**Background**

We are a start-up that will offer short passenger hops by air. We need our first craft in the hands of invited users, and our own crew will look after them. The product is a passenger air taxi drone: electric, pilotless, taking off and landing vertically, with one seat.

**Goals**

- Carry one person or 150 kg.
- Fly for 15 minutes at a mean electrical power of 74 kW.
- Keep the cabin near level while speeding up, braking or moving sideways at up to 0.25 g.
- Fly on after the loss of any one battery, control channel or motor.
- Let the passenger stop the rotors on the ground. In the air the same control may only call for a landing.
- Let the passenger board from the ground with no step above 0.65 m.

**Constraints**

- Volume: 5 craft a year.
- Empty mass with batteries: 200 kg.
- Supply: our ground chargers serve 100 V batteries.
- Shelter: 5.5 m wide, 4 m deep and 3.2 m high inside, with the craft whole and its propellers fitted.
- Landing: 1 m/s straight down with full payload, on flat paving.
- Restraint: hold a 150 kg passenger in a 6 g forward stop.
- First flights are made empty under a slack overhead safety line. The line must stay clear of the propellers, and the craft must be able to hang from it.
- Use and storage are outdoors, in light rain.
- The maker is a prototype vehicle workshop. It has sheet-metal, machining, welding, tube, casting, forging, heat-treatment, moulding, printing, rubber, textile, finishing and electronics work in house or at suppliers, but no composite lay-up.

The designer's answer:

**What the brief turns into**

Adding up the pieces gives an estimated 233 kg empty and 383 kg loaded. I size for a round 380 kg, or 3,728 N. Four cases govern:

- hover at 3,728 N
- peak thrust on one arm
- a landing at 1 m/s: ½ × 380 × 1² = 190 J, or about 47 J at each of four ground contacts
- an empty lift by the safety line, 2.3 kN

**Lift and layout**

1. **Sixteen 762 mm propellers in four groups.** Their discs cover 7.3 m². Four 1.52 m propellers would cover the same area, but one dead motor would then take a whole corner's lift. Ideal hover power is 3,728^1.5 / √(2 × 1.225 × 7.3) = 54 kW. At about 64% overall efficiency that is 84 kW.

2. **The groups tilt, not the cabin.** With fixed rotors the passenger would lean 14° at 0.25 g. Servo-driven tilt needs eight actuators that must not fail. Instead, each group of four rotors sits on a free universal joint and aims itself by differential thrust. Yaw stays locked to the arm.

3. **Rear groups high, front groups low.** The pivots stand at 1,955 and 673 mm. On one level, the front and rear propellers would pass only 6 mm apart (768 − 762 mm), and would touch when tilted. The 1.28 m step in height allows a short craft.

**Arms that are also landing gear**

4. **Bent tubes of 42CrMo4, 50 mm across, tempered to 42 HRC.** A group's peak thrust of 1,430 N acts about 1.1 m from a rear arm's inner end. That gives 1,570 N·m / 3,480 mm³ = 450 MPa in its 2 mm wall, where S355 would yield.

5. **The front elbows are the front feet.** Separate front legs would add mass. The arm itself is the spring, with a 2.5 mm wall, and the belly is about 39 mm off the ground. Each rear leg stands on three rubber discs of 0.33 kN/mm together: ½ × 333 × 20² / 1,000 = 67 J at 20 mm of their 39 mm stroke. Two discs under a belly at 14 mm would hold 49 J, but a landing without rotor lift would ask 60 J of them.

6. **Stays that only pull.** Lift bends the rear arms toward the mast. A rigid stay would be pushed and could buckle, so each has an acetal slider with 30 mm of travel.

**Free joints**

7. **Milled 7075 yokes on a steel cross.** Each 12 mm trunnion carries 715 N at 8.8 mm from the cross, or 37 MPa. It runs in a needle cup, with PTFE thrust washers. The cross has a 36 mm bore, so the cables pass straight through the pivot. Rubber pads stop each axis at 30°. A metal block stops a rear group at 18° toward its stay, which still covers the 14° of a 0.25 g manoeuvre.

8. **Direct-drive motors.** Each motor needs an estimated 8.7 N·m in loaded hover, against 11.2 rated and 13.4 peak. No gearbox is needed. The 40 × 1.5 mm rotor tubes see 357 N × 0.51 m / 1,683 mm³ = 108 MPa at the hub's edge, under the 240 MPa yield of 6061-T6. Their fatigue life at the pin holes just inside the hub isn't shown, and must be worked out before anyone is carried.

**Cabin and frame**

9. **A welded 6061 box frame carries the loads, and the skin carries none of the arms' bending.** A load-bearing shell would need thick reinforcement at four roots. The arms plug 100 mm deep into sockets on 10 mm pads. The front pads sit on a spar of 100 × 80 × 4 mm, the rear ones on 100 × 50 × 2.5 mm posts. In a hard landing the bare spar would see about 129 MPa, and metal beside welds yields at 115. A plate of 96 × 10 mm along its front brings that to 129 × 39,900 / 54,600 = 94 MPa. Two cross members lie under each pair of packs, since one alone could reach 170 MPa.

10. **Pressed 5052 skin, 0.5 and 0.6 mm thick.** The panels curve both ways, so folding cannot make them. Twelve screws at each root clamp the skin between flange and backing ring.

11. **Rear door.** Arms occupy both flanks. The passenger steps on a sill whose top is 602 mm up and crosses the folded seat back. The belt is screwed to lugs on the frame, so the seat bears none of its pull. The lugs are 12 mm thick and lap 96 mm of the rail's side, because a short lap would bend its 2 mm wall.

12. **A 30 mm mast for the safety line.** Its eye tops out at 2.89 m, about 0.7 m above the rear propellers in hover.

**Power and control**

13. **Four 100 V, 46 Ah packs, 18.4 kWh in all.** They lie under a stainless fire floor, in a bay vented through the belly. Each has its own 400 A fuse and contactor. A tie joins the two bus boxes, so three packs can hover all four groups at about 280 A each.

14. **Two like control channels.** Each has its own battery, charger, interlock board and flight controller, and either one holds all four contactors. On the ground, the stop button or an open door cuts the drives. In the air, relays bridge both and only signal "land".

**Cables**

Each arm carries two 11 mm power leads and a data cable. Grommets protect them in the frame's drilled walls, rubber plugs close both arm ends, and the cables bend inside the bellows as the joint tilts. Inside each group the leads split into four fused pairs.

**Making five a year**

- Frame, mast and stays: sawn stock, which needs only jigs.
- Flat pieces, tray and seat: laser-cut, and folded where needed.
- Skin panels: laser-cut blanks, drawn and trimmed in a press.
- Yokes, hubs, pods and collars: milled.
- Dishes, stay plugs and mast cap: turned.
- Arms: mandrel-bent, welded to their flanges, quenched and tempered, then the spigot ground.
- Domes and pod covers: nylon powder, since 20 and 80 a year do not call for a mould.
- Mast fairing: printed resin.
- Bought: motors, controllers, propellers, packs, contactors, bearings, rod ends, bellows, belt and switches.

**Assembly and service**

1. Weld the frame in a jig and finish-bore the sockets. Add skins, door frame and feet.
2. Fit grommets, packs, bus boxes, floor, avionics, seat and belt.
3. Hang the door, fit the mast and bond the front panel.
4. Plug in and screw down the arms, and build the joints on their dowels.
5. Fit stays, rotor groups and domes.
6. Sweep the joints, test the interlock, and fit the propellers last.

In service the packs come out through the rear door.

**Check against the brief**

- Payload 150 kg: lift met on estimated thrust, 5,720 / 3,728 = 1.53 times the weight. To be tested.
- 15 minutes at 74 kW: missed by seconds, 18.4 / 74 = 14.9 minutes. Loaded cruise is estimated at 68 kW, or 16 minutes; pure hover lasts about 13. There is almost no reserve. The packs need 74 × 0.25 = 18.5 kWh plus a landing reserve, which adds mass.
- Empty mass 200 kg: missed, about 233 kg. The changes in this list add more: what can you accept?
- 100 V: met.
- Shelter: met, at most 4.8 × 3.4 m in any aim and 2.89 m high.
- Level cabin at 0.25 g: the tilt range is met. Control is to be tested, because each group's mass lies above its free pivot.
- Loss of a battery: met in the circuit, to be tested.
- Loss of a control channel: missed as wired. The other channel holds all contactors, but each side's data cables start at that side's flight controller, and the satellite receiver and range sensor feed only the left one. A single radio serves both. Each side's flight controller needs its own data cables to all four groups, and its own satellite receiver, radio and range sensor.
- Loss of a motor: missed at full payload, otherwise to be tested. To stay balanced on its joint, the group must also stop the opposite rotor, and the group diagonally across must match its lift. At rated torque that leaves about 12 × 300 N = 3,600 N, under the loaded weight, so a loaded craft can only land at once on peak torque. The damaged group also steers about one axis only. Loss of a whole group, or of its single flight controller, is not survivable. The motors need a rating above 11.2 × 3,728 / 3,600 = 11.6 N·m, and more for the mass that these changes add; each group needs a second flight controller, and steering about both axes with a motor dead. Any other part that alone can stop a group must be doubled or proved by test.
- Stop control: met in the wiring; the landing software is still to be written.
- Step: met, 602 mm.
- Landing at 1 m/s: to be tested. On paper the rubber discs, spar and cross members hold even if the rotors give no lift at touchdown.
  - Without lift, each rear leg must take 47 J + 0.93 kN × 20 mm = 66 J. Its discs hold 67 J at 20 mm.
  - The belly then sinks 20 of its 39 mm at the rear, and an estimated 14 mm at the front.
  - With the frame taken as rigid, the spar and its plate see about 94 MPa in bending, with some twist on top, under the 115 MPa yield beside welds. Allowing for flex, the estimate is 69 MPa.
  - At 11 g the cross members under the packs could reach 1,350 N × 0.14 m / 2,223 mm³ = 85 MPa, also under that yield. All these seams need inspection after hard landings.
  - The stress in the front arms at their sockets, and in the rails between the rear legs and the spar, has still to be calculated before the landing test.
- 6 g restraint: to be tested. Each belt end pulls with about 7.5 kN. Lugs 8 mm thick and 60 mm wide at the rail's top would see about 200 MPa, over the 115 MPa beside their welds. At 12 and 80 mm they are three times as strong in bending. The belt then pulls 2 mm further out, which adds about 15%: 200 / 3 × 1.15 = 77 MPa. They need a pull test before anyone flies.
- Safety line: met for a straight empty lift of 233 kg, with an eye rated at 340 kg. The spine that carries the mast sees about 2,290 N × 0.44 m / 12,300 mm³ = 82 MPa, under the 115 MPa beside its welds. Clearance from the propellers is to be tested, since slack that hangs 0.7 m below the eye could reach them. It is not for a loaded craft or a falling one, and a side pull of about 220 N at the eye would bend the mast. The line needs a take-up that keeps slack above the propellers, and a shock absorber, with eye, mast and the roof frame that carries it sized for a catch and its side pull.
- Light rain: to be tested.

Two jobs need care in the shop. The thin skins are hard to weld to 3 mm door rims, and the laser-cut edges round the door must be dressed before anyone boards.

These changes are not yet in the model that follows. Safety line, eye, mast and roof frame must be changed, and the line's clearance from the propellers tested, before the first empty flights; packs, control wiring, radio, sensors, motors, group steering and group controllers before anyone is carried. By then the landing software must also be written, the rotor tubes' fatigue life worked out and the tests above passed.

design.py (build123d, millimetres) builds the pieces and their assembly, and ends with product, the parts list, where each made piece names the folder of its shop programs. Its other words: bodies: what moves as one, the first standing still; joins: how the copies of a body hold; joints: a tree, each at 0 in the pose drawn; stops: copies that meet at the end of a range; springs: their two ends; cables: drawn only; order: each copy with the way it comes from, and how far; show: about six seconds of the product at work; slings: cloth or cord fast to two bodies; bends: pressed aside as the other moves; carries: the load of its use; yearly: how many are made in a year; spec: the ratings, loads, sizes and flows of such a product; drives: what moves each axis; tools: tool points with their payload; balances: it walks, flies, swims or balances. Part 1 of 4:

FILE: design.py
"""X is forward, Y left and Z up; the mast stands on x = 0."""
from functools import cache
from math import acos, asin, atan2, cos, degrees, hypot, pi, radians, sin, sqrt, tan

from build123d import *


# ---------------------------------------------------------------- cabin skin
SKIN, THIN_SKIN, SEAM = 0.6, 0.5, 0.16  # front panel and door are of the thinner sheet
TAIL_X, NOSE_X = -1090, 1010
# Sections from tail to nose, at cosine spacing: half width, depth below and height above the widest line
CABIN_ROWS = [(305, 495, 562), (500, 780, 756), (580, 790, 890), (605, 680, 944), (550, 600, 844), (420, 504, 596), (235, 340, 310)]
WIDEST_LINE = (1207, 694, 727)  # its height at tail, middle and nose
FULL_ABOVE, FULL_BELOW = (3.5, 2.7, 3.0), (3.6, 2.75, 2.1)  # 2 is an ellipse, 4 a rounded square
PATCHES_ALONG, PATCHES_ROUND = 16, 24
WAIST_Z = 735  # dressed weld between tub and side; both are also split on the centre line
FRONT_EDGE = [(100, 1800), (-285, 1262), (160, 712), (1100, 648)]
LAP, LAP_TOP = 23, 1590  # tubs and sides reach so far under the front panel, up to this height
EDGE_STRIP_W, EDGE_STRIP_T = 30, 0.8
FRONT_LEAN = 45
FRONT_PLANE = Plane((0, 0, 900), x_dir=(0, 1, 0), z_dir=(sin(radians(FRONT_LEAN)), 0, cos(radians(FRONT_LEAN))))
MAST_NOTCH = [(-120, 105, 1657), (60, 62, 1608), (95, 25, 1597)]  # left half
FAIRING_X, FAIRING_W, FAIRING_T = (-60, 120), 240, 2.5
LAND_D, LAND_SLOPE, LAND_DEPTH = 186, 30, 30  # flat land pressed round each arm root, which flange and backing ring clamp
LAMP_AT, LAMP_D = (-600, 1040), 8  # x and z on the right side; it is lit while the drives are live

# ---------------------------------------------------------------- door: x to the right, y up the seam, z rearward
DOOR_LEAN = 16
DOOR_PLANE = Plane((-760, 0, 1215), x_dir=(0, -1, 0), z_dir=(-cos(radians(DOOR_LEAN)), 0, sin(radians(DOOR_LEAN))))
DOOR_GAP, RIM_T, RIM_W = 3, 3, 32  # flat rims on body and door
RIM_FACE = DOOR_GAP / 2 + RIM_T
SEAL_T, SEAL_INSETS = 4.5, (20, 28)  # soft foam, squeezed by a third
# Swan-neck hinges inside the left side: their heights, and how far the pins lie ahead of the seam and under the skin
HINGE_HEIGHTS, HINGE_AHEAD, HINGE_INSET, DOOR_SWING = (-300, 110), 90, 22, 90
HINGE_T, HINGE_EYE, HINGE_PLAY, NECK_R, NECK_W = 12, 11, 0.5, 118, 18
HINGE_EAR, FRAME_BAR_X, DOOR_BAR_X = 50, 38, 73  # on body and door, a bar ties the two hinges together
HINGE_PIN, HINGE_GRIP, HINGE_HOLE = 8, 25, 8.2  # shoulder screw ISO 7379
LATCH_Y, LATCH_X, LATCH_BAR, LATCH_BLOCK, LATCH_TURN = -200, 444, 20, 32, 50
LATCH_SHAFT, LATCH_FLATS, LATCH_NECK, LATCH_NECK_L, KNOB_D, KNOB_L = 10, 8, 14, 24, 26, 12
HOOK_T, HOOK_R, HOOK_L, HOOK_ARM, HOOK_TAIL, HOOK_PLAY, STRIKE_DROP = 4, 8, 44, (6, 16), 55, 0.2, 0.5
SPRING_ENDS, SPRING_IN, SPRING_D, SPRING_WIRE, SPRING_COILS, SPRING_FREE = ((-18, 8.5), (0, 68)), 10, 8, 0.9, 38, 48  # on hook and frame
ANCHOR_D, ANCHOR_L, ANCHOR_NECK, ANCHOR_BLOCK = 4, 20, 2, 12
LATCH_AT = DOOR_PLANE.from_local_coords((LATCH_X, LATCH_Y, -RIM_FACE - LATCH_BAR / 2))
SWITCH_AT, SWITCH_H, PLUNGER_D = (444, -380), 14, 5  # door switch

# ---------------------------------------------------------------- welded frame of aluminium box section
# It is used as welded: the softened metal beside its seams yields at 115 MPa
RAIL_W, RAIL_H, BOX_WALL = 50, 100, 2
BEAM_XS, SPAR_W, SPAR_WALL = (-465, -18, 432), 80, 4  # the rear beam lies under the posts, and the spar runs from one front socket to the other
RAIL_Y, RAIL_TOP, RAIL_X = 325, 430, (-780, BEAM_XS[2] - SPAR_W / 2)
RAIL_OUT, RAIL_IN, RAIL_MID, RAIL_BOTTOM = RAIL_Y + RAIL_W / 2, RAIL_Y - RAIL_W / 2, RAIL_TOP - RAIL_H / 2, RAIL_TOP - RAIL_H
POST_W, POST_D, POST_WALL, PORTAL_TOP = 100, 50, 2.5, 1600
SPINE_W, SPINE_WALL, SPINE_END = 80, 3, 22
SPAR_PLATE_T, SPAR_PLATE_H = 10, 96  # welded along the spar's front, for hard landings
SOCKET_PADS, SOCKET_PAD_T = {"front": (110, 110), "rear": (160, 100)}, 10  # they spread an arm's moment to the walls of the box
BEARER_W, BEARER_H, BEARER_L, BAR_W = 20, 40, 660, 20
TREAD_X, SILL_AT, SILL_PLATE_T, SILL_PLATE_ROOT, SILL_PLATE_TIP = -765, (-919, 557), 3, (-720, 360), (570, 590)
CABLE_HOLE, CONTROL_WAY_Y, SPAR_WAY_Y, RAIL_WAY_X = 40, 100, 240, -398
LOOM_BRACKET_ZS, LOOM_BRACKET_LAPS = (640, 900), (25, 45, 8)
BELT_LUG_AT, BELT_LUG_T, BELT_LUG_W, BELT_LUG_LAP = (-170, RAIL_TOP + 16), 12, 80, 96
CONSOLE_SIZE, CONSOLE_Z, CONSOLE_T, BUTTON_HOLE = (110, 110), 925, 3, 22.3
BUTTON_SPOTS = [(25, -30), (25, 30)]  # master key and charging socket, worked through the open door
STOP_BAR_AT, STOP_PLATE, STOP_SPOT = (100, -338), (80, 60), (10, 0)  # the stop button stands by the passenger's right hand
LEG_AT, LEG_SIZE, LEG_HOLE = (-680, RAIL_Y), (40, RAIL_W), 96  # its walls stand under the rail's; its hole also drains and airs the cabin
SENSOR_AT, SENSOR_WINDOW = (-625, 60), 40

# ---------------------------------------------------------------- battery bay, shut off from the cabin and vented through the belly
FLOOR_T, FLOOR_X, FLOOR_W, BEAM_SCREW_Y = 0.4, (-455, 445), 640, 252  # its lid, a stainless fire wall bedded in fire-stop sealant
FLOOR_TOP = RAIL_TOP + FLOOR_T
FLOOR_EDGE, FLOOR_SCREW_XS, FLOOR_SCREW_Y = 10, range(-420, 381, 160), 100
RIVET_NUTS = {5: (7, 8, 12), 8: (11, 12.2, 15)}  # hole, head, length
TRAY_T, TRAY_X, TRAY_Z, TRAY_LIP, BEND_R, END_WALL_T = 1, (-650, BEAM_XS[2] + SPAR_W / 2), 195, 18, 2, 0.8
TRAY_TOP, BULKHEAD_X = TRAY_Z + TRAY_T, BEAM_XS[0] - SPAR_W / 2  # behind the bulkhead, the tray is a well for the avionics
BULKHEAD_WAY_Z, CHARGE_WAY = 280, (-460, 250)
DUCTS, DUCT_Y, DUCT_D, DUCT_WALL, DUCT_LIP, FAN_W, FAN_H = {"Inlet duct": 422, "Exhaust duct": -455}, 70, 80, 1, 3, 92, 25

# ---------------------------------------------------------------- rear feet
FOOT_HEEL, FOOT_TOE = (-698, 388, 110), (-475, 345, 55)  # centre and radius in plan
FOOT_SHOULDER, FOOT_FACING, FOOT_GAP = 195, 145, 0.28
SOLE_D, SOLE_T, SOLES, FOOT_STROKE, FOOT_PLATE_T = 76, 25, 3, 39, 4
STAND = 25  # the ground lies so far below the zero of all heights here; set_down() lifts the finished craft by it
LEG_FOOT = SOLES * SOLE_T + FOOT_PLATE_T - STAND
FOOT_SLOPE = Plane(Pos(*FOOT_HEEL[:2], FOOT_SHOULDER) * Rot(Z=FOOT_FACING) * Pos(X=FOOT_HEEL[2]) * Rot(Y=45))

# ---------------------------------------------------------------- seat, heights above the floor
SEAT_W, SEAT_T, SIDE_T, SEAT_FOOT, CUSHION_W, CUSHION_T = 460, 1.5, 2, 40, 410, 25
SEAT_LINE = [(470, 30), (300, 135), (-105, 62)]  # heel, knee, hip
PAN_BARS = (12, 140, 270)  # from the hip
SEAT_SIDE = [(-250, 0), (620, 0), (620, 48), (505, 48), (310, 150), (-60, 175), (-190, 275), (-250, 275)]
SEAT_WINDOWS = [(100, 52, 56), (225, 62, 76), (325, 62, 76)]  # x, height and diameter
FOOT_BAR_AT = (602, 30)
BELT_W, BELT_T, BELT_RISE, BELT_LEAN = 46, 3, 265, 42
# With its two pins drawn, the back folds down on to the tread, and the passenger boards over it
BACK_LEAN, BACK_TAIL, BACK_PANEL, BACK_T, BACK_RUNGS, BACK_PLAY = 20, 18, (40, 750), 0.8, 5, 2.5
BACK_PLACE = Pos(-150, 0, 1.5 * BEARER_H - FLOOR_T) * Rot(Y=-BACK_LEAN)
BACK_FOLD, PIN_DRAW = 90 - BACK_LEAN, 29  # drawn so far, a pin frees its stile; further, and it comes right out
STILE_Y = (SEAT_W - BEARER_W) / 2 - BACK_PLAY
BACK_HINGE, BACK_PIN, BACK_STOP = (0, 0), (0, 200), (BEARER_H / 2 + 6.5, 150)  # ahead of and up the stiles

# ---------------------------------------------------------------- supply and avionics
PACK_SIZE, PACK_XS, PACK_Y, PACK_LUG = (330, 260, 130), (-234, 200), 160, 177
PACK_TOP = TRAY_TOP + PACK_SIZE[2]
PACK_BEARER_XS = [x + offset for x in PACK_XS for offset in (-80, 80)]  # two bearers share the weight of each pair of packs
# On a pack's lid, with x toward the middle beam: the units stand 80 apart, which is room for two lugs
POLE_Y, POLE_Z, TERMINAL_X, TERMINAL_H = 20, 25, -125, 40
FUSE_X, FUSE_L, CONTACTOR_X, CONTACTOR_SIZE = -17, 56, 123, (64, 60, 62)
BUS_X, BUS_SIZE, BUS_LUG, BUS_OUTLET_Y = 90, (130, 100, 68), (-40, 60), 25  # a bus box lies across each pair of packs
FUSE_SCREWS = [(FUSE_X, POLE_Y + s * 22) for s in (1, -1)]
CONTACTOR_SCREWS = [(CONTACTOR_X, s * 40) for s in (1, -1)]
BUS_SCREWS = [(BUS_X + BUS_LUG[0], s * (PACK_Y - BUS_LUG[1])) for s in (1, -1)]
LID_SCREWS = FUSE_SCREWS + CONTACTOR_SCREWS + BUS_SCREWS
# In the well, the left control channel; the right one is its like
PRIMARY_AT, CHARGER_AT, BATTERY_AT, INTERLOCK_AT, RADIO_AT, AERIAL_X = (-570, 45), (-578, 100), (-578, 158), (-578, 240), (-627, 0), 72
BATTERY_SIZE, CHARGER_SIZE, RADIO_SIZE, UNIT_LUG, UNIT_LUG_T = (90, 52, 45), (90, 36, 22), (38, 54, 16), 53, 5
CONTROLLER_W, CONTROLLER_H, PAD_T = 38, 22, 3
BOARD_T, STANDOFF_H = 1.6, 10
INTERLOCK_SIZE = (110, 90)
INTERLOCK_HOLES = [(x, y) for x in (-50, 50) for y in (-40, 40)]
INTERLOCK_PLUGS = {"battery": (-38, -36), "key": (-24, -36), "stop": (-6, -36), "door": (10, -36),
                   "fan": (-38, 36), "controller": (-20, 36), "coils 1": (14, 36), "coils 2": (34, 36)}
MAIN_LEAD, CHARGE_LEAD, BRANCH_LEAD, PHASE_LEAD, DATA_LEAD, CONTROL_LEAD, SIGNAL_LEAD, LAMP_LEAD = 11, 7.5, 6, 6, 5, 4, 3, 1.5
LOOM_BEND, LOOM_FLEX = 42, 30  # its radius in the frame, and how far each side of a pivot it bends
# The cables of each bundle: diameter, and place above and beside its middle
LOOM = [(MAIN_LEAD, 0, 7), (MAIN_LEAD, 0, -7), (DATA_LEAD, 9, 0)]
CONTROL_ROW, CONTROL_COLUMN = 9, 5
CONTROL_BUNDLE = [(d, up * CONTROL_ROW, s * CONTROL_COLUMN) for d, up in ((DATA_LEAD, 1), (CONTROL_LEAD, -1)) for s in (1, -1)]
CHARGE_BUNDLE = [(CHARGE_LEAD, up * 4.2, s * 4.2) for up in (1, -1) for s in (1, -1)]

# ---------------------------------------------------------------- arms, stays and mast
ARM_D, ARM_BEND, ARM_HRC = 50, 110, 42
ARM_WALLS = {"front": 2.5, "rear": 2}  # the front arms are also the springs that the craft lands on
ROOTS = {"front": (478, 330), "rear": (-515, 1165)}  # x and z at which the arms leave the skin
PIVOTS = {"front": (785, 1486, 648), "rear": (-803, 1500, 1930)}
ARM_STUB = {"front": 175, "rear": 150}
ARM_KNEE_Z = {"front": 405, "rear": 1667}
ELBOW = (586, 835)  # the front arms stand on the ground here
SOCKET_DS, SOCKET_BORE, SOCKET_MOUTH, SOCKET_TAPER, SOCKET_DEPTH = {"front": 80, "rear": 70}, 48, 58, 65, 100
SOCKET_THROAT, THROAT_START, LOOM_EXIT, BUSH_D, BUSH_WALL, BUSH_SPAN = 56, 104, 150, 36, 2.5, (21, 36)  # a rear loom leaves through the socket's side
SPIGOT_D, ARM_PLUG_T = 49.8, 6  # the spigot is ground after tempering; the bore is waxed, and plugged at both ends
FLANGE_D, FLANGE_T, FLANGE_PCD, FLANGE_SCREWS = 180, 2, 155, 12
BACKING_T, BACKING_RIM, BACKING_HUB, BACKING_SPOKE, SLIP = 12, 17, 76, 10, 0.2
SLEEVE_D, SLEEVE_L = 56, 40
HEAD_D, HEAD_T, JOINT_PCD = 104, 5, 80
MAST_D, MAST_WALL, MAST_TOP, MAST_BOLT_Z = 30, 2, 2785, PORTAL_TOP - POST_D / 2
CAP_D, CAP_SLEEVE, CAP_HEAD, CAP_BOLT = 36, 84, 26, 40
MAST_FOOT = PORTAL_TOP - POST_D + SPINE_WALL
MAST_SEAT, MAST_BLOCK = MAST_D + SLIP, (2 * SPINE_END, SPINE_W - 2 * SPINE_WALL - SLIP, POST_D - 2 * SPINE_WALL - SLIP)
PLUG_HEAD, PLUG_L, BOND_GAP = 14, 26, 0.1
STAY_D, STAY_WALL, STAY_SPAN = 20, 1.5, 1548
# Lift bends each rear arm toward the mast; a slider lets the stay shorten, so that it only ever pulls
STAY_TRAVEL, SLIDER_L, SLIDER_PLAY, STAY_PIN, STAY_PIN_Z = 30, 90, 0.4, 5, 45
STAY_L = STAY_SPAN - STAY_TRAVEL
FERRULE_D, FERRULE_L = 24, 70
STAY_ARM_Z, STAY_MAST_Z = 1770, {1: 1722, -1: 1688}
COLLAR_H, COLLAR_WALL, COLLAR_LUG, COLLAR_REACH, SLIT = 24, 6, 24, 19, 2
ROD_END_W, ROD_END_L = 12, 42

# ---------------------------------------------------------------- universal joint, heights from its pivot
TILT, STAY_TILT = 30, 18  # each way; and a rear module toward its stay
EAR_IN, EAR_OUT, EAR_R = 34, 46, 12.7
YOKE_D, YOKE_BORE, YOKE_FLOOR, YOKE_BACK = 100, 40, 38, 50
YOKE_HOLES, JOINT_PINS, JOINT_PIN_R, JOINT_PIN_D, JOINT_PIN_L = 12, (45, 195), 43, 5, 30  # the pins let a joint on to its arm one way only
STOP_X, STOP_PAD_W, STOP_T = (24, 46), 30, 4  # the other yoke's ears land on these rubber pads at TILT
STOP_BLOCK_W, STOP_BLOCK_SEAT, STOP_RELIEF = 60, 5, (9, 1.5)
TRUNNION_D, TRUNNION_L, NEEDLE_D, NEEDLE_L = 12, 26, 16, 10
THRUST_T, END_PLAY, PRESS_FIT, SET_SCREW_R = 2.5, 0.3, 0.03, 25.5
CROSS_W, CROSS_H, CROSS_BORE, CROSS_CORNER = 2 * (EAR_IN - THRUST_T - END_PLAY), 20, 36, 18
DISH_D, DISH_H, DISH_WEB, DISH_WALL, DISH_BEAD, DISH_Z = 168, 16, 3, 2, 3, -68
DISH_RELIEF, DRAIN_D, DRAIN_PCD = 1.5, 5, 130
RISER_BORE, RISER_H = 64, -DISH_Z - DISH_WEB - YOKE_BACK
BOOT_D, BOOT_ROOT, BOOT_WALL, BOOT_FOLDS, CUFF = 204, 180, 3, 6, (4, 13)

# ---------------------------------------------------------------- module, heights from its pivot
ROTOR_R, TUBE_Z = 580, 78
TUBE_D, TUBE_WALL, TUBE_START = 40, 1.5, 32
HUB_D, HUB_ARM, HUB_BORE, HUB_FILLET, HUB_GAP, HUB_TOP = 144, 64, 60, 12, 0.5, 104
HUB_BOTTOM = YOKE_BACK + DISH_WEB
HUB_SCREW_X, DOME_SCREW_X, HUB_SCREW_Y, HUB_PIN_R, STACK_R, STACK_TURN, PIN_D, PIN_L = 45, 58, 26, 55, 35, 22.5, 4, 8
DOME_D, DOME_WALL, DOME_Z, DOME_SEAT = 150, 2, 122, 3
SPLITTER_D, SPLITTER_BORE, SPLITTER_Z, BRANCH_Y = 112, 84, (9, 33), 4.5
SPACER_H, HUB_BOARD_W, HUB_BOARD_CORNER = 35, 80, 8
HUB_BOARD_Z, HUB_PLUG_X = HUB_TOP + BOARD_T + SPACER_H, 33

# ---------------------------------------------------------------- pod: x outward from the motor's axis, z from the tube's
POD_X, POD_W, POD_Z = (-32, 31), 48, (-33, 72)
POD_WINDOW, POD_WINDOW_R = (-27, 27, 24, 66), 8.5
TUBE_END, POD_THROAT, PHASE_Z, PHASE_SLOT, PHASE_PITCH, POD_PIN_X = 27, 32, 36, (32, 14), 9, -24
CLAMP_XS, CLAMP_Z, CLAMP_W, CLAMP_FILLET, CLAMP_SEAT = (-25, 0), -26.5, 18, 10.5, 7
COVER_SCREW = (0, 17)
COVER_WALL, COVER_Z, COVER_LIP, COVER_PANEL, COVER_BANDS, COVER_BAND = 1.5, (-46, 68), 10, (44, 84, 1), (-30, 52), 10
ESC_SIZE, ESC_Z, ESC_FIN, ESC_SOCKET = (22.8, 37.6, 109.6), 11, 10, 14
MOTOR_D, MOTOR_STACK, MOTOR_PCD, MOTOR_BASE = 100, 34, 40, 6
MOTOR_H = MOTOR_STACK + 24
PROP_HUB_D, PROP_HUB_H, PROP_PILOT, PROP_PCD, CRUSH_D, CRUSH_T = 36, 9, 10, 20, 32, 2.5
# Blade stations: radius, chord, angle, thickness
BLADE = [(14, 20, 0, 7), (40, 30, 13, 7), (75, 52, 21, 6.5), (120, 66, 19, 6), (170, 64, 14, 5), (230, 55, 10.5, 4),
         (290, 44, 8.5, 3), (340, 33, 7, 2.4), (368, 22, 6.5, 1.8), (381, 9, 6.5, 1)]

# ---------------------------------------------------------------- parked pose
LEAN = 23.5
# End, side, the way that it leans, and the heading of each propeller
MODULES = {"front left": ("front", 1, -49, (138, 172, 150, 15)), "front right": ("front", -1, -46, (175, 175, 162, 48)),
           "rear left": ("rear", 1, 164, (3, 20, 167, 76)), "rear right": ("rear", -1, -163, (150, 120, 116, 160))}
# The fixed yoke carries the roll axis in front; behind, its axis lies square to the stay
YOKE_CLOCK = {"front left": -90, "front right": -90, "rear left": -60, "rear right": 60}

UP = (Align.CENTER, Align.CENTER, Align.MIN)
DOWN = (Align.CENTER, Align.CENTER, Align.MAX)
X, Y, Z = Vector(1, 0, 0), Vector(0, 1, 0), Vector(0, 0, 1)
SIDES, HANDS = (1, -1), (("Left", 1), ("Right", -1))


# ================================================================ geometry
def spot(place, x=0, y=0, z=0):
    return (place * Pos(x, y, z)).position


def way(place, direction):
    return spot(place, *direction) - place.position


def handed(v, side):
    return Vector(v.X, v.Y * side, v.Z)


def circle_of(diameter, count, start=0):
    return [(diameter / 2 * cos(radians(start + 360 * k / count)), diameter / 2 * sin(radians(start + 360 * k / count))) for k in range(count)]


def rounded(corners, radius):
    """Points and headings of a line through corners: its start, three for each bend, and its end."""
    corners = [Vector(c) for c in corners]
    path = [(corners[0], (corners[1] - corners[0]).normalized())]
    for a, b, c in zip(corners, corners[1:], corners[2:]):
        u, v = (b - a).normalized(), (c - b).normalized()
        half = radians(u.get_angle(v)) / 2
        crown = b + (v - u).normalized() * radius * (1 / cos(half) - 1)
        path += [(b - u * radius * tan(half), u), (crown, (u + v).normalized()), (b + v * radius * tan(half), v)]
    return path + [(corners[-1], (corners[-1] - corners[-2]).normalized())]


def along_cabin(values, t):
    tail, middle, nose = values
    return middle + (tail - nose) / 2 * cos(t) + ((tail + nose) / 2 - middle) * cos(t) ** 2


ROW_STEP = pi / (len(CABIN_ROWS) + 1)
ROW_WAVES = [[2 * ROW_STEP / pi * sum(size * sin(k * j * ROW_STEP) for j, size in enumerate(column, 1)) for k in range(1, len(column) + 1)]
             for column in zip(*CABIN_ROWS)]


def cabin_row(t):
    """The faired section at t, which runs from 0 at the tail to pi at the nose."""
    return [sum(size * sin(k * t) for k, size in enumerate(waves, 1)) for waves in ROW_WAVES]


def skin_point(t, a):
    half, below, above = cabin_row(t)
    height, full = (above, along_cabin(FULL_ABOVE, t)) if sin(a) > 0 else (below, along_cabin(FULL_BELOW, t))
    r = (abs(cos(a)) ** full + abs(sin(a)) ** full) ** (-1 / full)
    return Vector((TAIL_X + NOSE_X - (NOSE_X - TAIL_X) * cos(t)) / 2, half * r * cos(a), along_cabin(WIDEST_LINE, t) + height * r * sin(a))


def fullness(p):
    """Under 1 inside the cabin, 1 on its skin."""
    c = (TAIL_X + NOSE_X - 2 * p.X) / (NOSE_X - TAIL_X)
    if abs(c) >= 1:
        return 2
    t = acos(c)
    half, below, above = cabin_row(t)
    z = p.Z - along_cabin(WIDEST_LINE, t)
    height, full = (above, along_cabin(FULL_ABOVE, t)) if z > 0 else (below, along_cabin(FULL_BELOW, t))
    return abs(p.Y / half) ** full + abs(z / height) ** full


def skin_normal(p):
    return Vector(*(fullness(p + d * 0.01) - fullness(p - d * 0.01) for d in (X, Y, Z))).normalized()


def reach_skin(inside, direction):
    """Where a line from inside the cabin meets the skin."""
    step = direction.normalized() * 1024
    for _ in range(24):
        inside, step = (inside + step if fullness(inside + step) < 1 else inside), step / 2
    return inside


@cache
def skin_pole(i, j):
    """Control point and outward normal of the bicubic patches, three to a patch."""
    along, around, e = pi / PATCHES_ALONG / 3, 2 * pi / PATCHES_ROUND / 3, 0.001
    di, dj = (i + 1) % 3 - 1, (j + 1) % 3 - 1
    t, a = (i - di) * along, (j - dj) * around - pi / 2
    pole = sum((skin_point(t + s * e, a + r * e) * ((1 + s * di * along / e) * (1 + r * dj * around / e) / 4) for s in SIDES for r in SIDES), Vector())
    tips = {0: -X, 3 * PATCHES_ALONG: X}
    return pole, tips[i] if i in tips else skin_normal(skin_point(i * along, j * around - pi / 2))


def under_skin(i, j, depth):
    pole, normal = skin_pole(i, j % (3 * PATCHES_ROUND) if 0 < i < 3 * PATCHES_ALONG else 0)
    return pole - normal * depth


def patches(rows, columns, depth):
    return [Face.make_bezier_surface([[under_skin(3 * i + u, 3 * j + v, depth) for v in range(4)] for u in range(4)]) for i in rows for j in columns]


def cabin_solid(depth=0):
    return Solid(Shell(patches(range(PATCHES_ALONG), range(PATCHES_ROUND), depth)))


def skin(rows, columns, depths=(0, SKIN)):
    """A stretch of the cabin's wall: rows count from the tail, columns from the keel up the left side."""
    faces = [face for depth in depths for face in patches(rows, columns, depth)]
    rims = [[(3 * i, 3 * j + k) for k in range(4)] for i in (rows.start, rows.stop) if 0 < i < PATCHES_ALONG for j in columns]
    if len(columns) < PATCHES_ROUND:
        rims += [[(3 * i + k, 3 * j) for k in range(4)] for j in (columns.start, columns.stop) for i in rows]
    return Solid(Shell(faces + [Face.make_bezier_surface([[under_skin(i, j, depth) for depth in depths] for i, j in rim]) for rim in rims]))


@cache
def root_plane(end, side=1):
    """The face of an arm's backing ring: z points out of the cabin, x to the long side of the socket."""
    point = reach_skin(Vector(ROOTS[end][0], 0, ROOTS[end][1]), Y)
    normal = skin_normal(point)
    return Plane(handed(point, side), x_dir=handed(Y - normal * normal.Y, side), z_dir=handed(normal, side))


def socket_length(end, face=RAIL_OUT + SOCKET_PAD_T):
    return (root_plane(end).origin.Y - face) / root_plane(end).z_dir.Y


def socket_mitre(end):
    return degrees(acos(root_plane(end).z_dir.Y))


def socket_foot(end):
    """Where the socket's axis meets the spar's end or the post."""
    return root_plane(end).offset(-socket_length(end, RAIL_OUT)).origin


def loom_exit(side=1):
    """On a rear socket's axis, looking forward along its neutral plane."""
    root = root_plane("rear")
    return Plane(handed(root.offset(-LOOM_EXIT).origin, side), z_dir=handed(root.z_dir.cross(Z), side))


PORTAL_X = round(socket_foot("rear").X)
LOOM_DROP = loom_exit().offset((RAIL_WAY_X - loom_exit().origin.X) / loom_exit().z_dir.X).origin  # a rear loom turns down here


@cache
def arm_corners(end, side=1):
    root, (x, y, z) = root_plane(end), PIVOTS[end]
    corners = [root.offset(1 - SOCKET_DEPTH).origin, root.offset(ARM_STUB[end]).origin, Vector(x, y, ARM_KNEE_Z[end]), Vector(x, y, z + DISH_Z - 1)]
    if end == "front":
        corners.insert(2, Vector(*ELBOW, 0))
        for _ in range(12):  # the elbow is lowered until the tube lies on the ground
            (a, u), _, (b, v) = rounded(corners, ARM_BEND)[4:7]
            centre, axis = a + (v - u * u.dot(v)).normalized() * ARM_BEND, u.cross(v).normalized()
            corners[2] -= Z * (centre.Z - ARM_BEND * sqrt(1 - axis.Z ** 2) - ARM_D / 2 + STAND)
    return [handed(c, side) for c in corners]


def door_outline(z, inset):
    """Points round the cabin's section at z of the door plane, set in from the skin."""
    centre, points = DOOR_PLANE.from_local_coords((0, -95, z)), []
    for x, y in circle_of(2, 48, 90):
        p = reach_skin(centre, DOOR_PLANE.x_dir * x + DOOR_PLANE.y_dir * y)
        normal = skin_normal(p)
        p = DOOR_PLANE.to_local_coords(p - (normal - DOOR_PLANE.z_dir * normal.dot(DOOR_PLANE.z_dir)).normalized() * inset)
        points.append((p.X, p.Y))
    return points


@cache
def hinge_places():
    """In the door plane, straight behind each pin: x toward the door's middle, y up the hinge line."""
    low, high = [Vector(HINGE_INSET - reach_skin(DOOR_PLANE.from_local_coords((0, height, -HINGE_AHEAD)), Y).Y, height) for height in HINGE_HEIGHTS]
    return [Pos(p) * Rot(Z=degrees(atan2(low.X - high.X, high.Y - low.Y))) for p in (low, high)]


def seam_x(z, offset):
    return DOOR_PLANE.origin.X + (z - DOOR_PLANE.origin.Z) * tan(radians(DOOR_LEAN)) - offset / cos(radians(DOOR_LEAN))


# ================================================================ features
def holes(diameter, depth, points, direction=-Z, mode=Mode.SUBTRACT):
    with Locations(*[Plane(Vector(p), z_dir=direction) for p in points]):
        Cylinder(diameter / 2, depth, align=UP, mode=mode)


def level(points, z):
    return [(x, y, z) for x, y in points]


def block(xs, ys, zs, mode=Mode.ADD):
    with Locations((sum(xs) / 2, sum(ys) / 2, sum(zs) / 2)):
        Box(abs(xs[1] - xs[0]), abs(ys[1] - ys[0]), abs(zs[1] - zs[0]), mode=mode)


def about(width, middle=0):
    return middle - width / 2, middle + width / 2


def outline(points, plane=Plane.XY, radius=0):
    if sum(a[0] * b[1] - a[1] * b[0] for a, b in zip(points, points[1:] + points[:1])) < 0:
        points = points[::-1]
    with BuildSketch(plane) as shape:
        Polygon(*points, align=None)
        if radius:
            fillet(shape.vertices(), radius)
    return shape.sketch


def turned(points, mode=Mode.ADD):
    revolve(outline(points, Plane.XZ), Axis.Z, mode=mode)


def ring(outer, inner, height):
    """A tube or washer that stands on z = 0."""
    with BuildPart() as part:
        with BuildSketch():
            Circle(outer / 2)
            Circle(inner / 2, mode=Mode.SUBTRACT)
        extrude(amount=height)
    return part.part


def box_section(plane, width, height, wall=BOX_WALL):
    with BuildSketch(plane) as shape:
        Rectangle(width, height)
        Rectangle(width - 2 * wall, height - 2 * wall, mode=Mode.SUBTRACT)
    return shape.sketch


def bent_line(points):
    """Straights and arcs through the points of a rounded line."""
    lines = [Edge.make_line(*points[k:k + 2]) for k in range(0, len(points), 3)]
    return lines + [Edge.make_three_point_arc(*points[k:k + 3]) for k in range(1, len(points) - 1, 3)]


def folded(corners, thickness, plane):
    """The section of a bent sheet whose middle runs through corners."""
    path = rounded(corners, BEND_R + thickness / 2)
    one, other = [[p + Z.cross(d) * (s * thickness / 2) for p, d in path] for s in SIDES]
    return plane * Face(Wire(bent_line(one) + bent_line(other) + [Edge.make_line(one[k], other[k]) for k in (0, -1)]))


def mirrored(piece):
    with BuildPart() as part:
        add(piece)
        mirror(about=Plane.XZ, mode=Mode.REPLACE)
    return part.part


# ================================================================ cabin shell
def root_land(end, side=1, depth=0):
    """The low cone that is pressed out round an arm's root, at a depth under its outer face."""
    top = LAND_D / 2 - depth * tan(radians(LAND_SLOPE / 2))
    with BuildPart() as land:
        with Locations(root_plane(end, side).offset(SKIN - depth)):
            Cone(top + LAND_DEPTH / tan(radians(LAND_SLOPE)), top, LAND_DEPTH, align=DOWN)
    return land.part


def root_holes(end, side=1):
    """Diameter, place and direction of the holes for an arm and its screws."""
    root = root_plane(end, side).offset(SKIN / 2)
    return [(SOCKET_MOUTH, root.origin, root.z_dir)] + [(9, root.from_local_coords(at), root.z_dir) for at in circle_of(FLANGE_PCD, FLANGE_SCREWS)]


def pierce(openings):
    for diameter, at, direction in openings:
        holes(diameter, 40, [at - direction * 20], direction)


def rooted_panel(wall, edge, end):
    """The left half of a stretch of wall, within an edge seen from the side, with its land."""
    with BuildPart() as rise:
        add(root_land(end))
        add(cabin_solid(SKIN / 2), mode=Mode.SUBTRACT)
    with BuildPart() as part:
        add(wall)
        extrude(outline(edge, Plane.XZ.offset(-SEAM / 2)), 700, dir=Y, mode=Mode.INTERSECT)
        add(rise.part)
        add(root_land(end, depth=SKIN), mode=Mode.SUBTRACT)
        pierce(root_holes(end))
    return part.part


def front_edge(inset):
    """The front panel's edge from the side, moved toward the panel's middle."""
    corners = [Vector(corner) for corner in FRONT_EDGE]
    normals = [Z.cross(b - a).normalized() for a, b in zip(corners, corners[1:])]
    return [tuple(p + (u + v) * (inset / (1 + u.dot(v))))[:2] for p, u, v in zip(corners, normals[:1] + normals, normals + normals[-1:])]


def belly(x, y):
    return reach_skin(Vector(x, y, WAIST_Z), -Z)


def tub_holes(side=1):
    """For the range sensor on the left or the radio's aerial on the right, for the leg, and for the bay's ducts."""
    spots = [(SENSOR_WINDOW, SENSOR_AT), (LEG_HOLE, LEG_AT)] + [(round((DUCT_D + SKIN) / -skin_normal(belly(x, DUCT_Y)).Z, 1), (x, DUCT_Y)) for x in DUCTS.values()]
    return [(d, belly(x, side * y), skin_normal(belly(x, side * y))) for d, (x, y) in spots]


def lamp_hole():
    at = reach_skin(Vector(LAMP_AT[0], 0, LAMP_AT[1]), -Y)
    return LAMP_D, at, skin_normal(at)


@cache
def make_left_tub():
    *_, (knee, _), nose = front_edge(LAP)
    edge = [(seam_x(z, -RIM_FACE), z) for z in (0, WAIST_Z - SEAM)] + [(knee, WAIST_Z - SEAM), nose, (nose[0], 0)]
    with BuildPart() as part:
        add(rooted_panel(skin(range(1, 16), range(0, 7)), edge, "front"))
        pierce(tub_holes())
    return part.part


def make_right_tub():
    return mirrored(make_left_tub())


def side_edge():
    (x0, top), (x1, z1) = FRONT_EDGE[:2]
    step, (_, corner, (knee, _), _) = x1 + (x0 - x1) * (LAP_TOP - z1) / (top - z1), front_edge(LAP)
    return [(x0, top), (step, LAP_TOP), (step + corner[0] - x1, LAP_TOP), corner, (knee, WAIST_Z)] + [(seam_x(z, -RIM_FACE), z) for z in (WAIST_Z, top)]


@cache
def make_left_side():
    return rooted_panel(skin(range(1, 10), range(0, 12)), side_edge(), "rear")


def make_right_side():
    with BuildPart() as part:
        add(mirrored(make_left_side()))
        holes(LATCH_NECK + 1, 100, [LATCH_AT], -Y)
        pierce([lamp_hole()])
    return part.part


@cache
def make_front_panel():
    to_panel = FRONT_PLANE.location.inverse()
    notch = [spot(to_panel, x, y * side, z) for side in SIDES for x, y, z in MAST_NOTCH[::side]]
    with BuildPart() as part:
        add(to_panel * skin(range(6, 16), range(PATCHES_ROUND), (-THIN_SKIN, 0)))
        extrude(to_panel * outline(FRONT_EDGE + [(FRONT_EDGE[-1][0], FRONT_EDGE[0][1])], Plane.XZ), 700, both=True, mode=Mode.INTERSECT)
        extrude(outline([(p.X, p.Y) for p in notch]), 1000, mode=Mode.SUBTRACT)
    return part.part


def make_door_skin():
    with BuildPart() as part:
        add(DOOR_PLANE.location.inverse() * skin(range(0, 6), range(PATCHES_ROUND), (0, THIN_SKIN)))
        block(about(2000), about(2000), (RIM_FACE, 1000), Mode.INTERSECT)
    return part.part


def make_mast_fairing():
    """Closes the notch round the mast from below, and is the satellite aerial's window; it is rebated for the sides."""
    roof = range(7, 9), range(11, 13)
    with BuildPart() as rebate:
        add(skin(*roof, (-SKIN, SKIN)))
        extrude(Pos(X=1) * outline(side_edge(), Plane.XZ), FAIRING_W, both=True, mode=Mode.INTERSECT)
    with BuildPart() as part:
        add(skin(*roof, (0, SKIN + FAIRING_T)))
        block(FAIRING_X, about(FAIRING_W), (1500, 1700), Mode.INTERSECT)
        add(rebate.part, mode=Mode.SUBTRACT)
        holes(MAST_D + 1, 200, [(0, 0, 1700)])
    return part.part


def make_edge_strip():
    """Seals the front panel's edge."""
    with BuildPart() as part:
        add(skin(range(5, 16), range(PATCHES_ROUND), (-EDGE_STRIP_T, 0)))
        extrude(outline(front_edge(-SEAM) + front_edge(-EDGE_STRIP_W)[::-1], Plane.XZ), 700, both=True, mode=Mode.INTERSECT)
        block(FAIRING_X, about(MAST_D + 10), (1500, 1700), Mode.SUBTRACT)
    return part.part


def foot_angles():
    """The heading from heel to toe, and the angle from it at which the flanks leave them."""
    (x0, y0, r0), (x1, y1, r1) = FOOT_HEEL, FOOT_TOE
    return atan2(y1 - y0, x1 - x0), acos((r0 - r1) / hypot(x1 - x0, y1 - y0))


def foot_plan(inset=0):
    heading, flare = foot_angles()
    flanks = [(x + (r - inset) * cos(heading + s * flare), y + (r - inset) * sin(heading + s * flare)) for s in SIDES for x, y, r in (FOOT_HEEL, FOOT_TOE)[::-s]]
    with BuildSketch() as plan:
        add(outline(flanks))
        for x, y, r in (FOOT_HEEL, FOOT_TOE):
            with Locations((x, y)):
                Circle(r - inset)
    return plan.sketch


def foot_room(inset, gap):
    """The foot's plan, drawn up to the tub less a gap for the weld."""
    with BuildPart() as room:
        extrude(Pos(Z=FOOT_STROKE - STAND) * foot_plan(inset), 500)
        add(cabin_solid(-gap), mode=Mode.SUBTRACT)
    return room.part


def foot_walls():
    room = foot_room(SKIN, FOOT_GAP).split(FOOT_SLOPE.offset(-0.75 * SKIN), Keep.BOTTOM)
    return room.faces().filter_by(lambda face: abs(face.normal_at().Z) < 0.001)


@cache
def make_left_foot():
    with BuildPart() as part:
        thicken(foot_walls(), SKIN)
    return part.part


def make_right_foot():
    return mirrored(make_left_foot())


def make_foot_cap():
    with BuildPart() as part:
        extrude(FOOT_SLOPE.to_local_coords(foot_room(0, SKIN)).split(Plane.XY, Keep.BOTTOM).faces().sort_by(Axis.Z)[-1], SKIN)
    return part.part


def make_foot_plate():
    with BuildPart() as part:
        Cylinder(SOLE_D / 2, FOOT_PLATE_T, align=UP)
    return part.part


def make_sole():
    with BuildPart() as part:
        Cylinder(SOLE_D / 2, SOLE_T, align=UP)
    return part.part


# ================================================================ door
def door_band(z, outer, inner):
    with BuildSketch() as band:
        for inset, mode in ((outer, Mode.ADD), (inner, Mode.SUBTRACT)):
            with BuildLine():
                Spline(*door_outline(z, inset), periodic=True)
            make_face(mode=mode)
    return band.sketch


def door_rim(z, ear, tabs):
    """A flat rim with an ear for each hinge, and tabs that the latch hook meets, each from one height to another."""
    with BuildPart() as part:
        with BuildSketch():
            add(door_band(z, -0.8, RIM_W))
            with Locations(*[place * Pos(X=ear) for place in hinge_places()]):
                Rectangle(ear - FRAME_BAR_X + BAR_W / 2, HINGE_EAR, align=(Align.MAX, Align.CENTER))
            for low, high in tabs:
                with Locations((LATCH_X - 12, LATCH_Y + low)):
                    Rectangle(40, high - low, align=Align.MIN)
        extrude(amount=RIM_T)
    return part.part


def make_door_frame():
    """Its two tabs end the hook's swing."""
    lifted = (LATCH_BAR / 2 + RIM_T) * tan(radians(LATCH_TURN)) + HOOK_ARM[1] / cos(radians(LATCH_TURN))
    with BuildPart() as part:
        add(door_rim(-RIM_FACE, FRAME_BAR_X + 14, [(-LATCH_BAR, HOOK_ARM[0]), (lifted, SPRING_ENDS[1][1] + LATCH_BAR / 2 + 2)]))
        holes(PLUNGER_D + 1, RIM_T, [SWITCH_AT], Z)
    return part.part


def make_door_rim():
    return door_rim(RIM_FACE, DOOR_BAR_X + 22, [(-LATCH_BAR, HOOK_ARM[0] - STRIKE_DROP)])


def make_door_seal():
    with BuildPart() as part:
        extrude(door_band(0, *SEAL_INSETS), SEAL_T)
    return part.part


def make_hinge_bracket():
    """Stands on the body's hinge bar; x runs toward the door's middle and y forward."""
    foot, (near, far) = RIM_FACE + BAR_W - HINGE_AHEAD, about(BAR_W, FRAME_BAR_X)
    with BuildPart() as part:
        with BuildSketch():
            Circle(HINGE_EYE)
            add(outline([(-8, -5), (near, foot), (far, foot), (far, foot + 6), (8, 5)]))
            Circle(HINGE_HOLE / 2, mode=Mode.SUBTRACT)
        extrude(amount=HINGE_T)
    return part.part


def make_swan_neck():
    """Swings round the door frame; its straight leg meets the body's hinge bar at the end of the swing."""
    corner = Vector(FRAME_BAR_X + BAR_W / 2, RIM_FACE + BAR_W - HINGE_AHEAD)
    leg = degrees(atan2(corner.Y, corner.X) + asin(NECK_W / 2 / corner.length)) + DOOR_SWING
    with BuildPart() as part:
        with BuildSketch():
            with BuildLine(mode=Mode.PRIVATE):
                bow = CenterArc((0, 0), NECK_R, -90, 90 + leg)
            SlotArc(bow, NECK_W)
            Rectangle(NECK_R, NECK_W, rotation=leg, align=(Align.MIN, Align.CENTER))
            Circle(HINGE_EYE)
            Circle(HINGE_HOLE / 2, mode=Mode.SUBTRACT)
        extrude(amount=HINGE_T)
        split(bisect_by=Plane.XZ.offset(HINGE_AHEAD + DOOR_GAP / 2), keep=Keep.BOTTOM)
    return part.part


def make_latch_block():
    with BuildPart() as part:
        Box(LATCH_BAR, LATCH_BAR, LATCH_BLOCK, align=UP)
        holes(LATCH_SHAFT, LATCH_BLOCK, [(0, 0, LATCH_BLOCK)])
    return part.part


def make_anchor_block():
    with BuildPart() as part:
        Box(LATCH_BAR, LATCH_BAR, ANCHOR_BLOCK, align=UP)
        holes(ANCHOR_D, ANCHOR_BLOCK, [(0, 0, ANCHOR_BLOCK)])
    return part.part


def spring_span():
    return (Vector(SPRING_ENDS[1]) - Vector(SPRING_ENDS[0])).length - ANCHOR_D


def make_latch_spring():
    """Hooked over two necked pins, it holds the hook down with 0.08 N m, ten times the moment of the hook's weight."""
    return ring(SPRING_D, SPRING_D - 2 * SPRING_WIRE, spring_span())

def latch_profile():
    journal, neck, knob, back = LATCH_SHAFT / 2 - 0.04, LATCH_NECK / 2, KNOB_D / 2, LATCH_BLOCK + LATCH_NECK_L
    tip = -HOOK_T - HOOK_PLAY
    return [(journal - 0.4, tip), (journal, tip + 0.4), (journal, LATCH_BLOCK), (neck, LATCH_BLOCK), (neck, back),
            (knob - 1, back), (knob, back + 1), (knob, back + KNOB_L - 2), (knob - 2, back + KNOB_L)]


def make_latch_knob():
    profile = latch_profile()
    with BuildPart() as part:
        turned([(0, profile[0][1]), *profile, (0, profile[-1][1])])
        for side in SIDES:  # flats that drive the hook
            block(about(20), (side * LATCH_FLATS / 2, side * 10), (-10, -HOOK_PLAY), Mode.SUBTRACT)
        holes(4, 12, [(0, 0, profile[0][1])], Z)
        holes(3.3, 15, [(0, 0, profile[0][1])], Z)
    return part.part


def make_latch_hook():
    """The closing door lifts it by its ramp. The catch is an arc about the pivot, so no pull on the door turns it; the tail is the inside handle."""
    (under, over), (lug, lug_y) = HOOK_ARM, SPRING_ENDS[0]
    catch = hypot(LATCH_BAR / 2 + 2 * RIM_FACE, under - STRIKE_DROP) + HOOK_PLAY
    with BuildPart() as part:
        with BuildSketch() as plan:
            add(outline([(0, over), (0, -under), (catch + 2, -under), (HOOK_L, over - under), (HOOK_L, over)]))
            Circle(catch, mode=Mode.SUBTRACT)
            add(outline([(-10, HOOK_TAIL), (-10, lug_y + 6), (lug - 6, lug_y + 6), (lug - 6, lug_y - 4), (-10, -HOOK_R), (HOOK_R - 3, -HOOK_R), (HOOK_R, 3 - HOOK_R),
                         (HOOK_R, under), (catch + 2, under), (catch + 2, over), (4, over), (2, HOOK_TAIL)]))
            fillet(plan.vertices().group_by(Axis.Y)[-1] + plan.vertices().group_by(Axis.X)[0], 4)
        extrude(amount=HOOK_T)
        with BuildSketch():
            Circle(LATCH_SHAFT / 2 + 0.05)
            Rectangle(20, LATCH_FLATS + 0.15, mode=Mode.INTERSECT)
        extrude(amount=HOOK_T, mode=Mode.SUBTRACT)
        holes(ANCHOR_D, HOOK_T, SPRING_ENDS[:1], Z)
    return part.part


# ================================================================ frame
def rivet_nut_holes(thread, points):
    hole, head, _ = RIVET_NUTS[thread]
    with Locations(*level(points, RAIL_TOP)):
        CounterSinkHole(hole / 2, head / 2, 10, 90)


def both_sides(half):
    return half + [(x, -y) for x, y in half[::-1]]


SEAT_SCREWS = [(x, side * BEAM_SCREW_Y) for x in BEAM_XS[1:] for side in SIDES]
RAIL_SCREWS = {side: [(x, side * (FLOOR_W / 2 - FLOOR_EDGE)) for x in FLOOR_SCREW_XS] for side in SIDES}
END_SCREWS = [both_sides([(x, FLOOR_SCREW_Y)]) for x in (FLOOR_X[0] + FLOOR_EDGE, FLOOR_X[1] - FLOOR_EDGE)]
# Each beam's x, width, wall, half length, cable ways and their depth from the rear, and rivet nuts by thread
BEAMS = {"Rear beam": (BEAM_XS[0], SPAR_W, BOX_WALL, RAIL_IN, (-CONTROL_WAY_Y, CONTROL_WAY_Y), SPAR_W, {5: END_SCREWS[0]}),
         "Cross beam": (BEAM_XS[1], RAIL_W, BOX_WALL, RAIL_IN, (-CONTROL_WAY_Y, 0, CONTROL_WAY_Y), RAIL_W, {8: SEAT_SCREWS[:2]}),
         "Spar": (BEAM_XS[2], SPAR_W, SPAR_WALL, RAIL_OUT, (-SPAR_WAY_Y, SPAR_WAY_Y), SPAR_WALL, {5: END_SCREWS[1], 8: SEAT_SCREWS[2:]})}


def rail(side):
    with BuildPart() as part:
        extrude(box_section(Plane((RAIL_X[0], side * RAIL_Y, RAIL_MID), x_dir=Y, z_dir=X), RAIL_W, RAIL_H), RAIL_X[1] - RAIL_X[0])
        holes(CABLE_HOLE, RAIL_W, [(RAIL_WAY_X, side * RAIL_IN, RAIL_MID)], Y * side)
        rivet_nut_holes(5, RAIL_SCREWS[side])
    return part.part


def make_left_rail():
    return rail(1)


def make_right_rail():
    return rail(-1)


def beam(x, width, wall, half, ways, depth, nuts):
    with BuildPart() as part:
        extrude(box_section(Plane((x, 0, RAIL_MID), x_dir=X, z_dir=Y), width, RAIL_H, wall), half, both=True)
        holes(CABLE_HOLE, depth, [(x - width / 2, y, RAIL_MID) for y in ways], X)
        for thread, points in nuts.items():
            rivet_nut_holes(thread, points)
    return part.part


def make_rear_beam():
    return beam(*BEAMS["Rear beam"])


def make_cross_beam():
    return beam(*BEAMS["Cross beam"])


def make_spar():
    return beam(*BEAMS["Spar"])


def make_spar_plate():
    with BuildPart() as part:
        Box(SPAR_PLATE_T, 2 * RAIL_OUT, SPAR_PLATE_H, align=(Align.MIN, Align.CENTER, Align.CENTER))
    return part.part


def cross_tube(width, height, length):
    """Box section along y."""
    with BuildPart() as part:
        extrude(box_section(Plane.XZ, width, height), length / 2, both=True)
    return part.part


def make_bearer():
    return cross_tube(BEARER_W, BEARER_H, BEARER_L)


def make_cross_bar():
    """Three lie under the seat's pan, two tie the door's hinges, one is the foot bar and one carries the stop button."""
    return cross_tube(BAR_W, BAR_W, SEAT_W)


def make_sill():
    return cross_tube(BEARER_W, BEARER_H, 2 * (RAIL_IN - SILL_PLATE_T))


def make_sill_plate():
    """Carries the sill, and ties the door frame to a rail."""
    (root, low), (x, z) = SILL_PLATE_ROOT, SILL_AT
    tip = [(seam_x(height, -RIM_FACE), height) for height in SILL_PLATE_TIP]
    with BuildPart() as part:
        extrude(outline([(root, RAIL_TOP), (root, low), (RAIL_X[0] - 20, low), (x - BEARER_W / 2 - 1, z - BEARER_H / 2 - 2), *tip,
                         (x + BEARER_W, z + BEARER_H / 2 + 3), (RAIL_X[0] - 10, RAIL_TOP)]), SILL_PLATE_T)
    return part.part


def make_belt_lug():
    """Laps the outer wall of a rail; the belt's screw is at its origin."""
    shoulder, half = RAIL_TOP - BELT_LUG_AT[1], BELT_LUG_W / 2
    foot = shoulder - BELT_LUG_LAP
    with BuildPart() as part:
        extrude(outline([(-half, foot), (half, foot), (half, shoulder), (18, 20), (-18, 20), (-half, shoulder)], radius=8), BELT_LUG_T)
        holes(11, BELT_LUG_T, [(0, 0, 0)], Z)
    return part.part


def make_loom_bracket():
    """Notched over a post's outer front corner; the loom runs through its origin."""
    x, y, r = PORTAL_X + POST_W / 2 - LOOM_DROP.X, RAIL_OUT - LOOM_DROP.Y, CABLE_HOLE / 2 + 7
    outer, front, tip = LOOM_BRACKET_LAPS
    with BuildPart() as part:
        with BuildSketch():
            Circle(r)
            add(outline([(x, y), (x, y - front), (x + tip, y - front), (r / 2, -r / 2), (-r / 2, 0), (x - outer, y + tip), (x - outer, y)]))
            Circle(CABLE_HOLE / 2, mode=Mode.SUBTRACT)
        extrude(amount=BOX_WALL)
    return part.part


def socket_pad(end):
    with BuildPart() as part:
        with BuildSketch():
            RectangleRounded(*SOCKET_PADS[end], 6)
            Circle(SOCKET_THROAT / 2, mode=Mode.SUBTRACT)
        extrude(amount=SOCKET_PAD_T)
    return part.part


def make_socket_pad():
    return socket_pad("front")


def make_post_pad():
    return socket_pad("rear")


def make_post():
    with BuildPart() as part:
        extrude(box_section(Plane.XY.offset(RAIL_TOP), POST_W, POST_D, POST_WALL), PORTAL_TOP - RAIL_TOP)
        split(bisect_by=Plane((0, 0, PORTAL_TOP - POST_D / 2), z_dir=Z - Y), keep=Keep.BOTTOM)
    return part.part


def make_roof_beam():
    with BuildPart() as part:
        extrude(box_section(Plane.XZ, POST_W, POST_D), RAIL_OUT, both=True)
        for side in SIDES:
            split(bisect_by=Plane((0, side * RAIL_Y, 0), z_dir=Z - Y * side), keep=Keep.TOP)
    return part.part


def make_spine():
    with BuildPart() as part:
        extrude(box_section(Plane.YZ.offset(PORTAL_X + POST_W / 2), SPINE_W, POST_D, SPINE_WALL), SPINE_END - PORTAL_X - POST_W / 2)
        holes(MAST_D + 0.5, 5, [(0, 0, POST_D / 2)])
        holes(8.2, SPINE_W, [(0, -SPINE_W / 2, 0)], Y)
    return part.part


def make_mast_block():
    """Fills the spine's end, seats the mast and takes the pull of its bolt."""
    with BuildPart() as part:
        Box(*MAST_BLOCK, align=UP)
        chamfer(part.edges().filter_by(Axis.Z), 10)
        holes(MAST_SEAT, POST_D, [(0, 0, 0)], Z)
        holes(8.2, SPINE_W, [(0, -SPINE_W / 2, MAST_BOLT_Z - MAST_FOOT)], Y)
    return part.part


def socket_profile(end):
    return [(SOCKET_MOUTH / 2, 0), (SOCKET_MOUTH / 2, -BACKING_T - 8), (SOCKET_DS[end] / 2, -SOCKET_TAPER)]


def arm_socket(end):
    """Thickest at its foot, where the weld bears the arm's whole moment."""
    length, mitre, across, bore, raw = socket_length(end), radians(socket_mitre(end)), SOCKET_DS[end], ARM_D / 2, SOCKET_BORE / 2
    with BuildPart() as part:
        turned([*socket_profile(end), (across / 2, -length - across), (raw, -length - across), (raw, -SOCKET_DEPTH), (bore, -SOCKET_DEPTH), (bore, -1), (bore + 1, 0)])
        split(bisect_by=Plane((0, 0, -length), z_dir=(sin(mitre), 0, cos(mitre))), keep=Keep.TOP)
    return part.part


def make_front_socket():
    return arm_socket("front")


def loom_way(side):
    """The way that the loom leaves, in a rear socket's own axes."""
    return way(root_plane("rear", side).location.inverse(), loom_exit(side).z_dir)


def rear_socket(side):
    with BuildPart() as part:
        add(arm_socket("rear"))
        holes(SOCKET_THROAT, 2 * SOCKET_DEPTH, [(0, 0, -THROAT_START)])
        holes(BUSH_D, SOCKET_DS["rear"], [(0, 0, -LOOM_EXIT)], loom_way(side))
    return part.part


def make_rear_left_socket():
    return rear_socket(1)


def make_rear_right_socket():
    return rear_socket(-1)


def make_socket_bush():
    return ring(BUSH_D, BUSH_D - 2 * BUSH_WALL, BUSH_SPAN[1] - BUSH_SPAN[0])


def make_backing_ring():
    with BuildPart() as part:
        add(ring(FLANGE_PCD + BACKING_RIM, SOCKET_MOUTH + SLIP, BACKING_T))
        holes(8, BACKING_T, circle_of(FLANGE_PCD, FLANGE_SCREWS), Z)
        with BuildSketch() as windows:
            Circle(FLANGE_PCD / 2)
            Circle(BACKING_HUB / 2, mode=Mode.SUBTRACT)
            with PolarLocations(FLANGE_PCD / 2, FLANGE_SCREWS):  # a boss round each screw
                Circle(BACKING_RIM / 2, mode=Mode.SUBTRACT)
            with PolarLocations(0, 3):
                Rectangle(FLANGE_PCD, BACKING_SPOKE, mode=Mode.SUBTRACT)
            fillet(windows.vertices(), 3)
        extrude(amount=BACKING_T, mode=Mode.SUBTRACT)
    return part.part


def make_leg():
    with BuildPart() as part:
        extrude(box_section(Plane.XY, *LEG_SIZE), RAIL_BOTTOM - LEG_FOOT)
    return part.part


def tray_line():
    wall, top, bottom = RAIL_IN + TRAY_T / 2, RAIL_BOTTOM - TRAY_T / 2, TRAY_Z + TRAY_T / 2
    return [(-wall - TRAY_LIP, top), (-wall, top), (-wall, bottom), (wall, bottom), (wall, top), (wall + TRAY_LIP, top)]


PACK_SCREWS = [(x + s * PACK_LUG, side * PACK_Y) for x in PACK_XS for side in SIDES for s in SIDES]
UNIT_SCREWS = both_sides([(x + s * UNIT_LUG, y) for x, y in (BATTERY_AT, CHARGER_AT) for s in SIDES])
INTERLOCK_SCREWS = both_sides([(INTERLOCK_AT[0] + x, INTERLOCK_AT[1] + y) for x, y in INTERLOCK_HOLES])
CLINCH_NUTS = {4: (5.4, 7.9, 2), 6: (8.7, 11, 4)}  # hole, body, height
TRAY_HOLES = [(CLINCH_NUTS[6][0], PACK_SCREWS), (CLINCH_NUTS[4][0], UNIT_SCREWS), (4.2, INTERLOCK_SCREWS),
              (DUCT_D + SLIP, both_sides([(x, DUCT_Y) for x in DUCTS.values()]))]


def make_battery_tray():
    with BuildPart() as part:
        extrude(folded(tray_line(), TRAY_T, Plane.YZ.offset(TRAY_X[0])), TRAY_X[1] - TRAY_X[0], dir=X)
        for diameter, points in TRAY_HOLES:
            holes(diameter, TRAY_T, level(points, TRAY_Z), Z)
        holes(CABLE_HOLE, TRAY_T, [(CHARGE_WAY[0], -RAIL_IN, CHARGE_WAY[1])], -Y)
    return part.part


def tray_wall(thickness):
    with BuildPart() as part:
        with BuildSketch() as plan:
            with Locations((0, TRAY_TOP)):
                Rectangle(2 * RAIL_IN, RAIL_BOTTOM - TRAY_TOP, align=(Align.CENTER, Align.MIN))
            fillet(plan.vertices().group_by(Axis.Y)[0], BEND_R)
        extrude(amount=thickness)
    return part.part


def make_end_wall():
    return tray_wall(END_WALL_T)


def make_bulkhead():
    with BuildPart() as part:
        add(tray_wall(TRAY_T))
        holes(CABLE_HOLE, TRAY_T, [(side * CONTROL_WAY_Y, BULKHEAD_WAY_Z) for side in SIDES], Z)
    return part.part


def duct_mouth(name):
    """Height and mitre of a duct's lower end, which follows the belly."""
    at = belly(DUCTS[name], DUCT_Y)
    return round(at.Z) - DUCT_LIP, round(degrees(asin(skin_normal(at).X)))
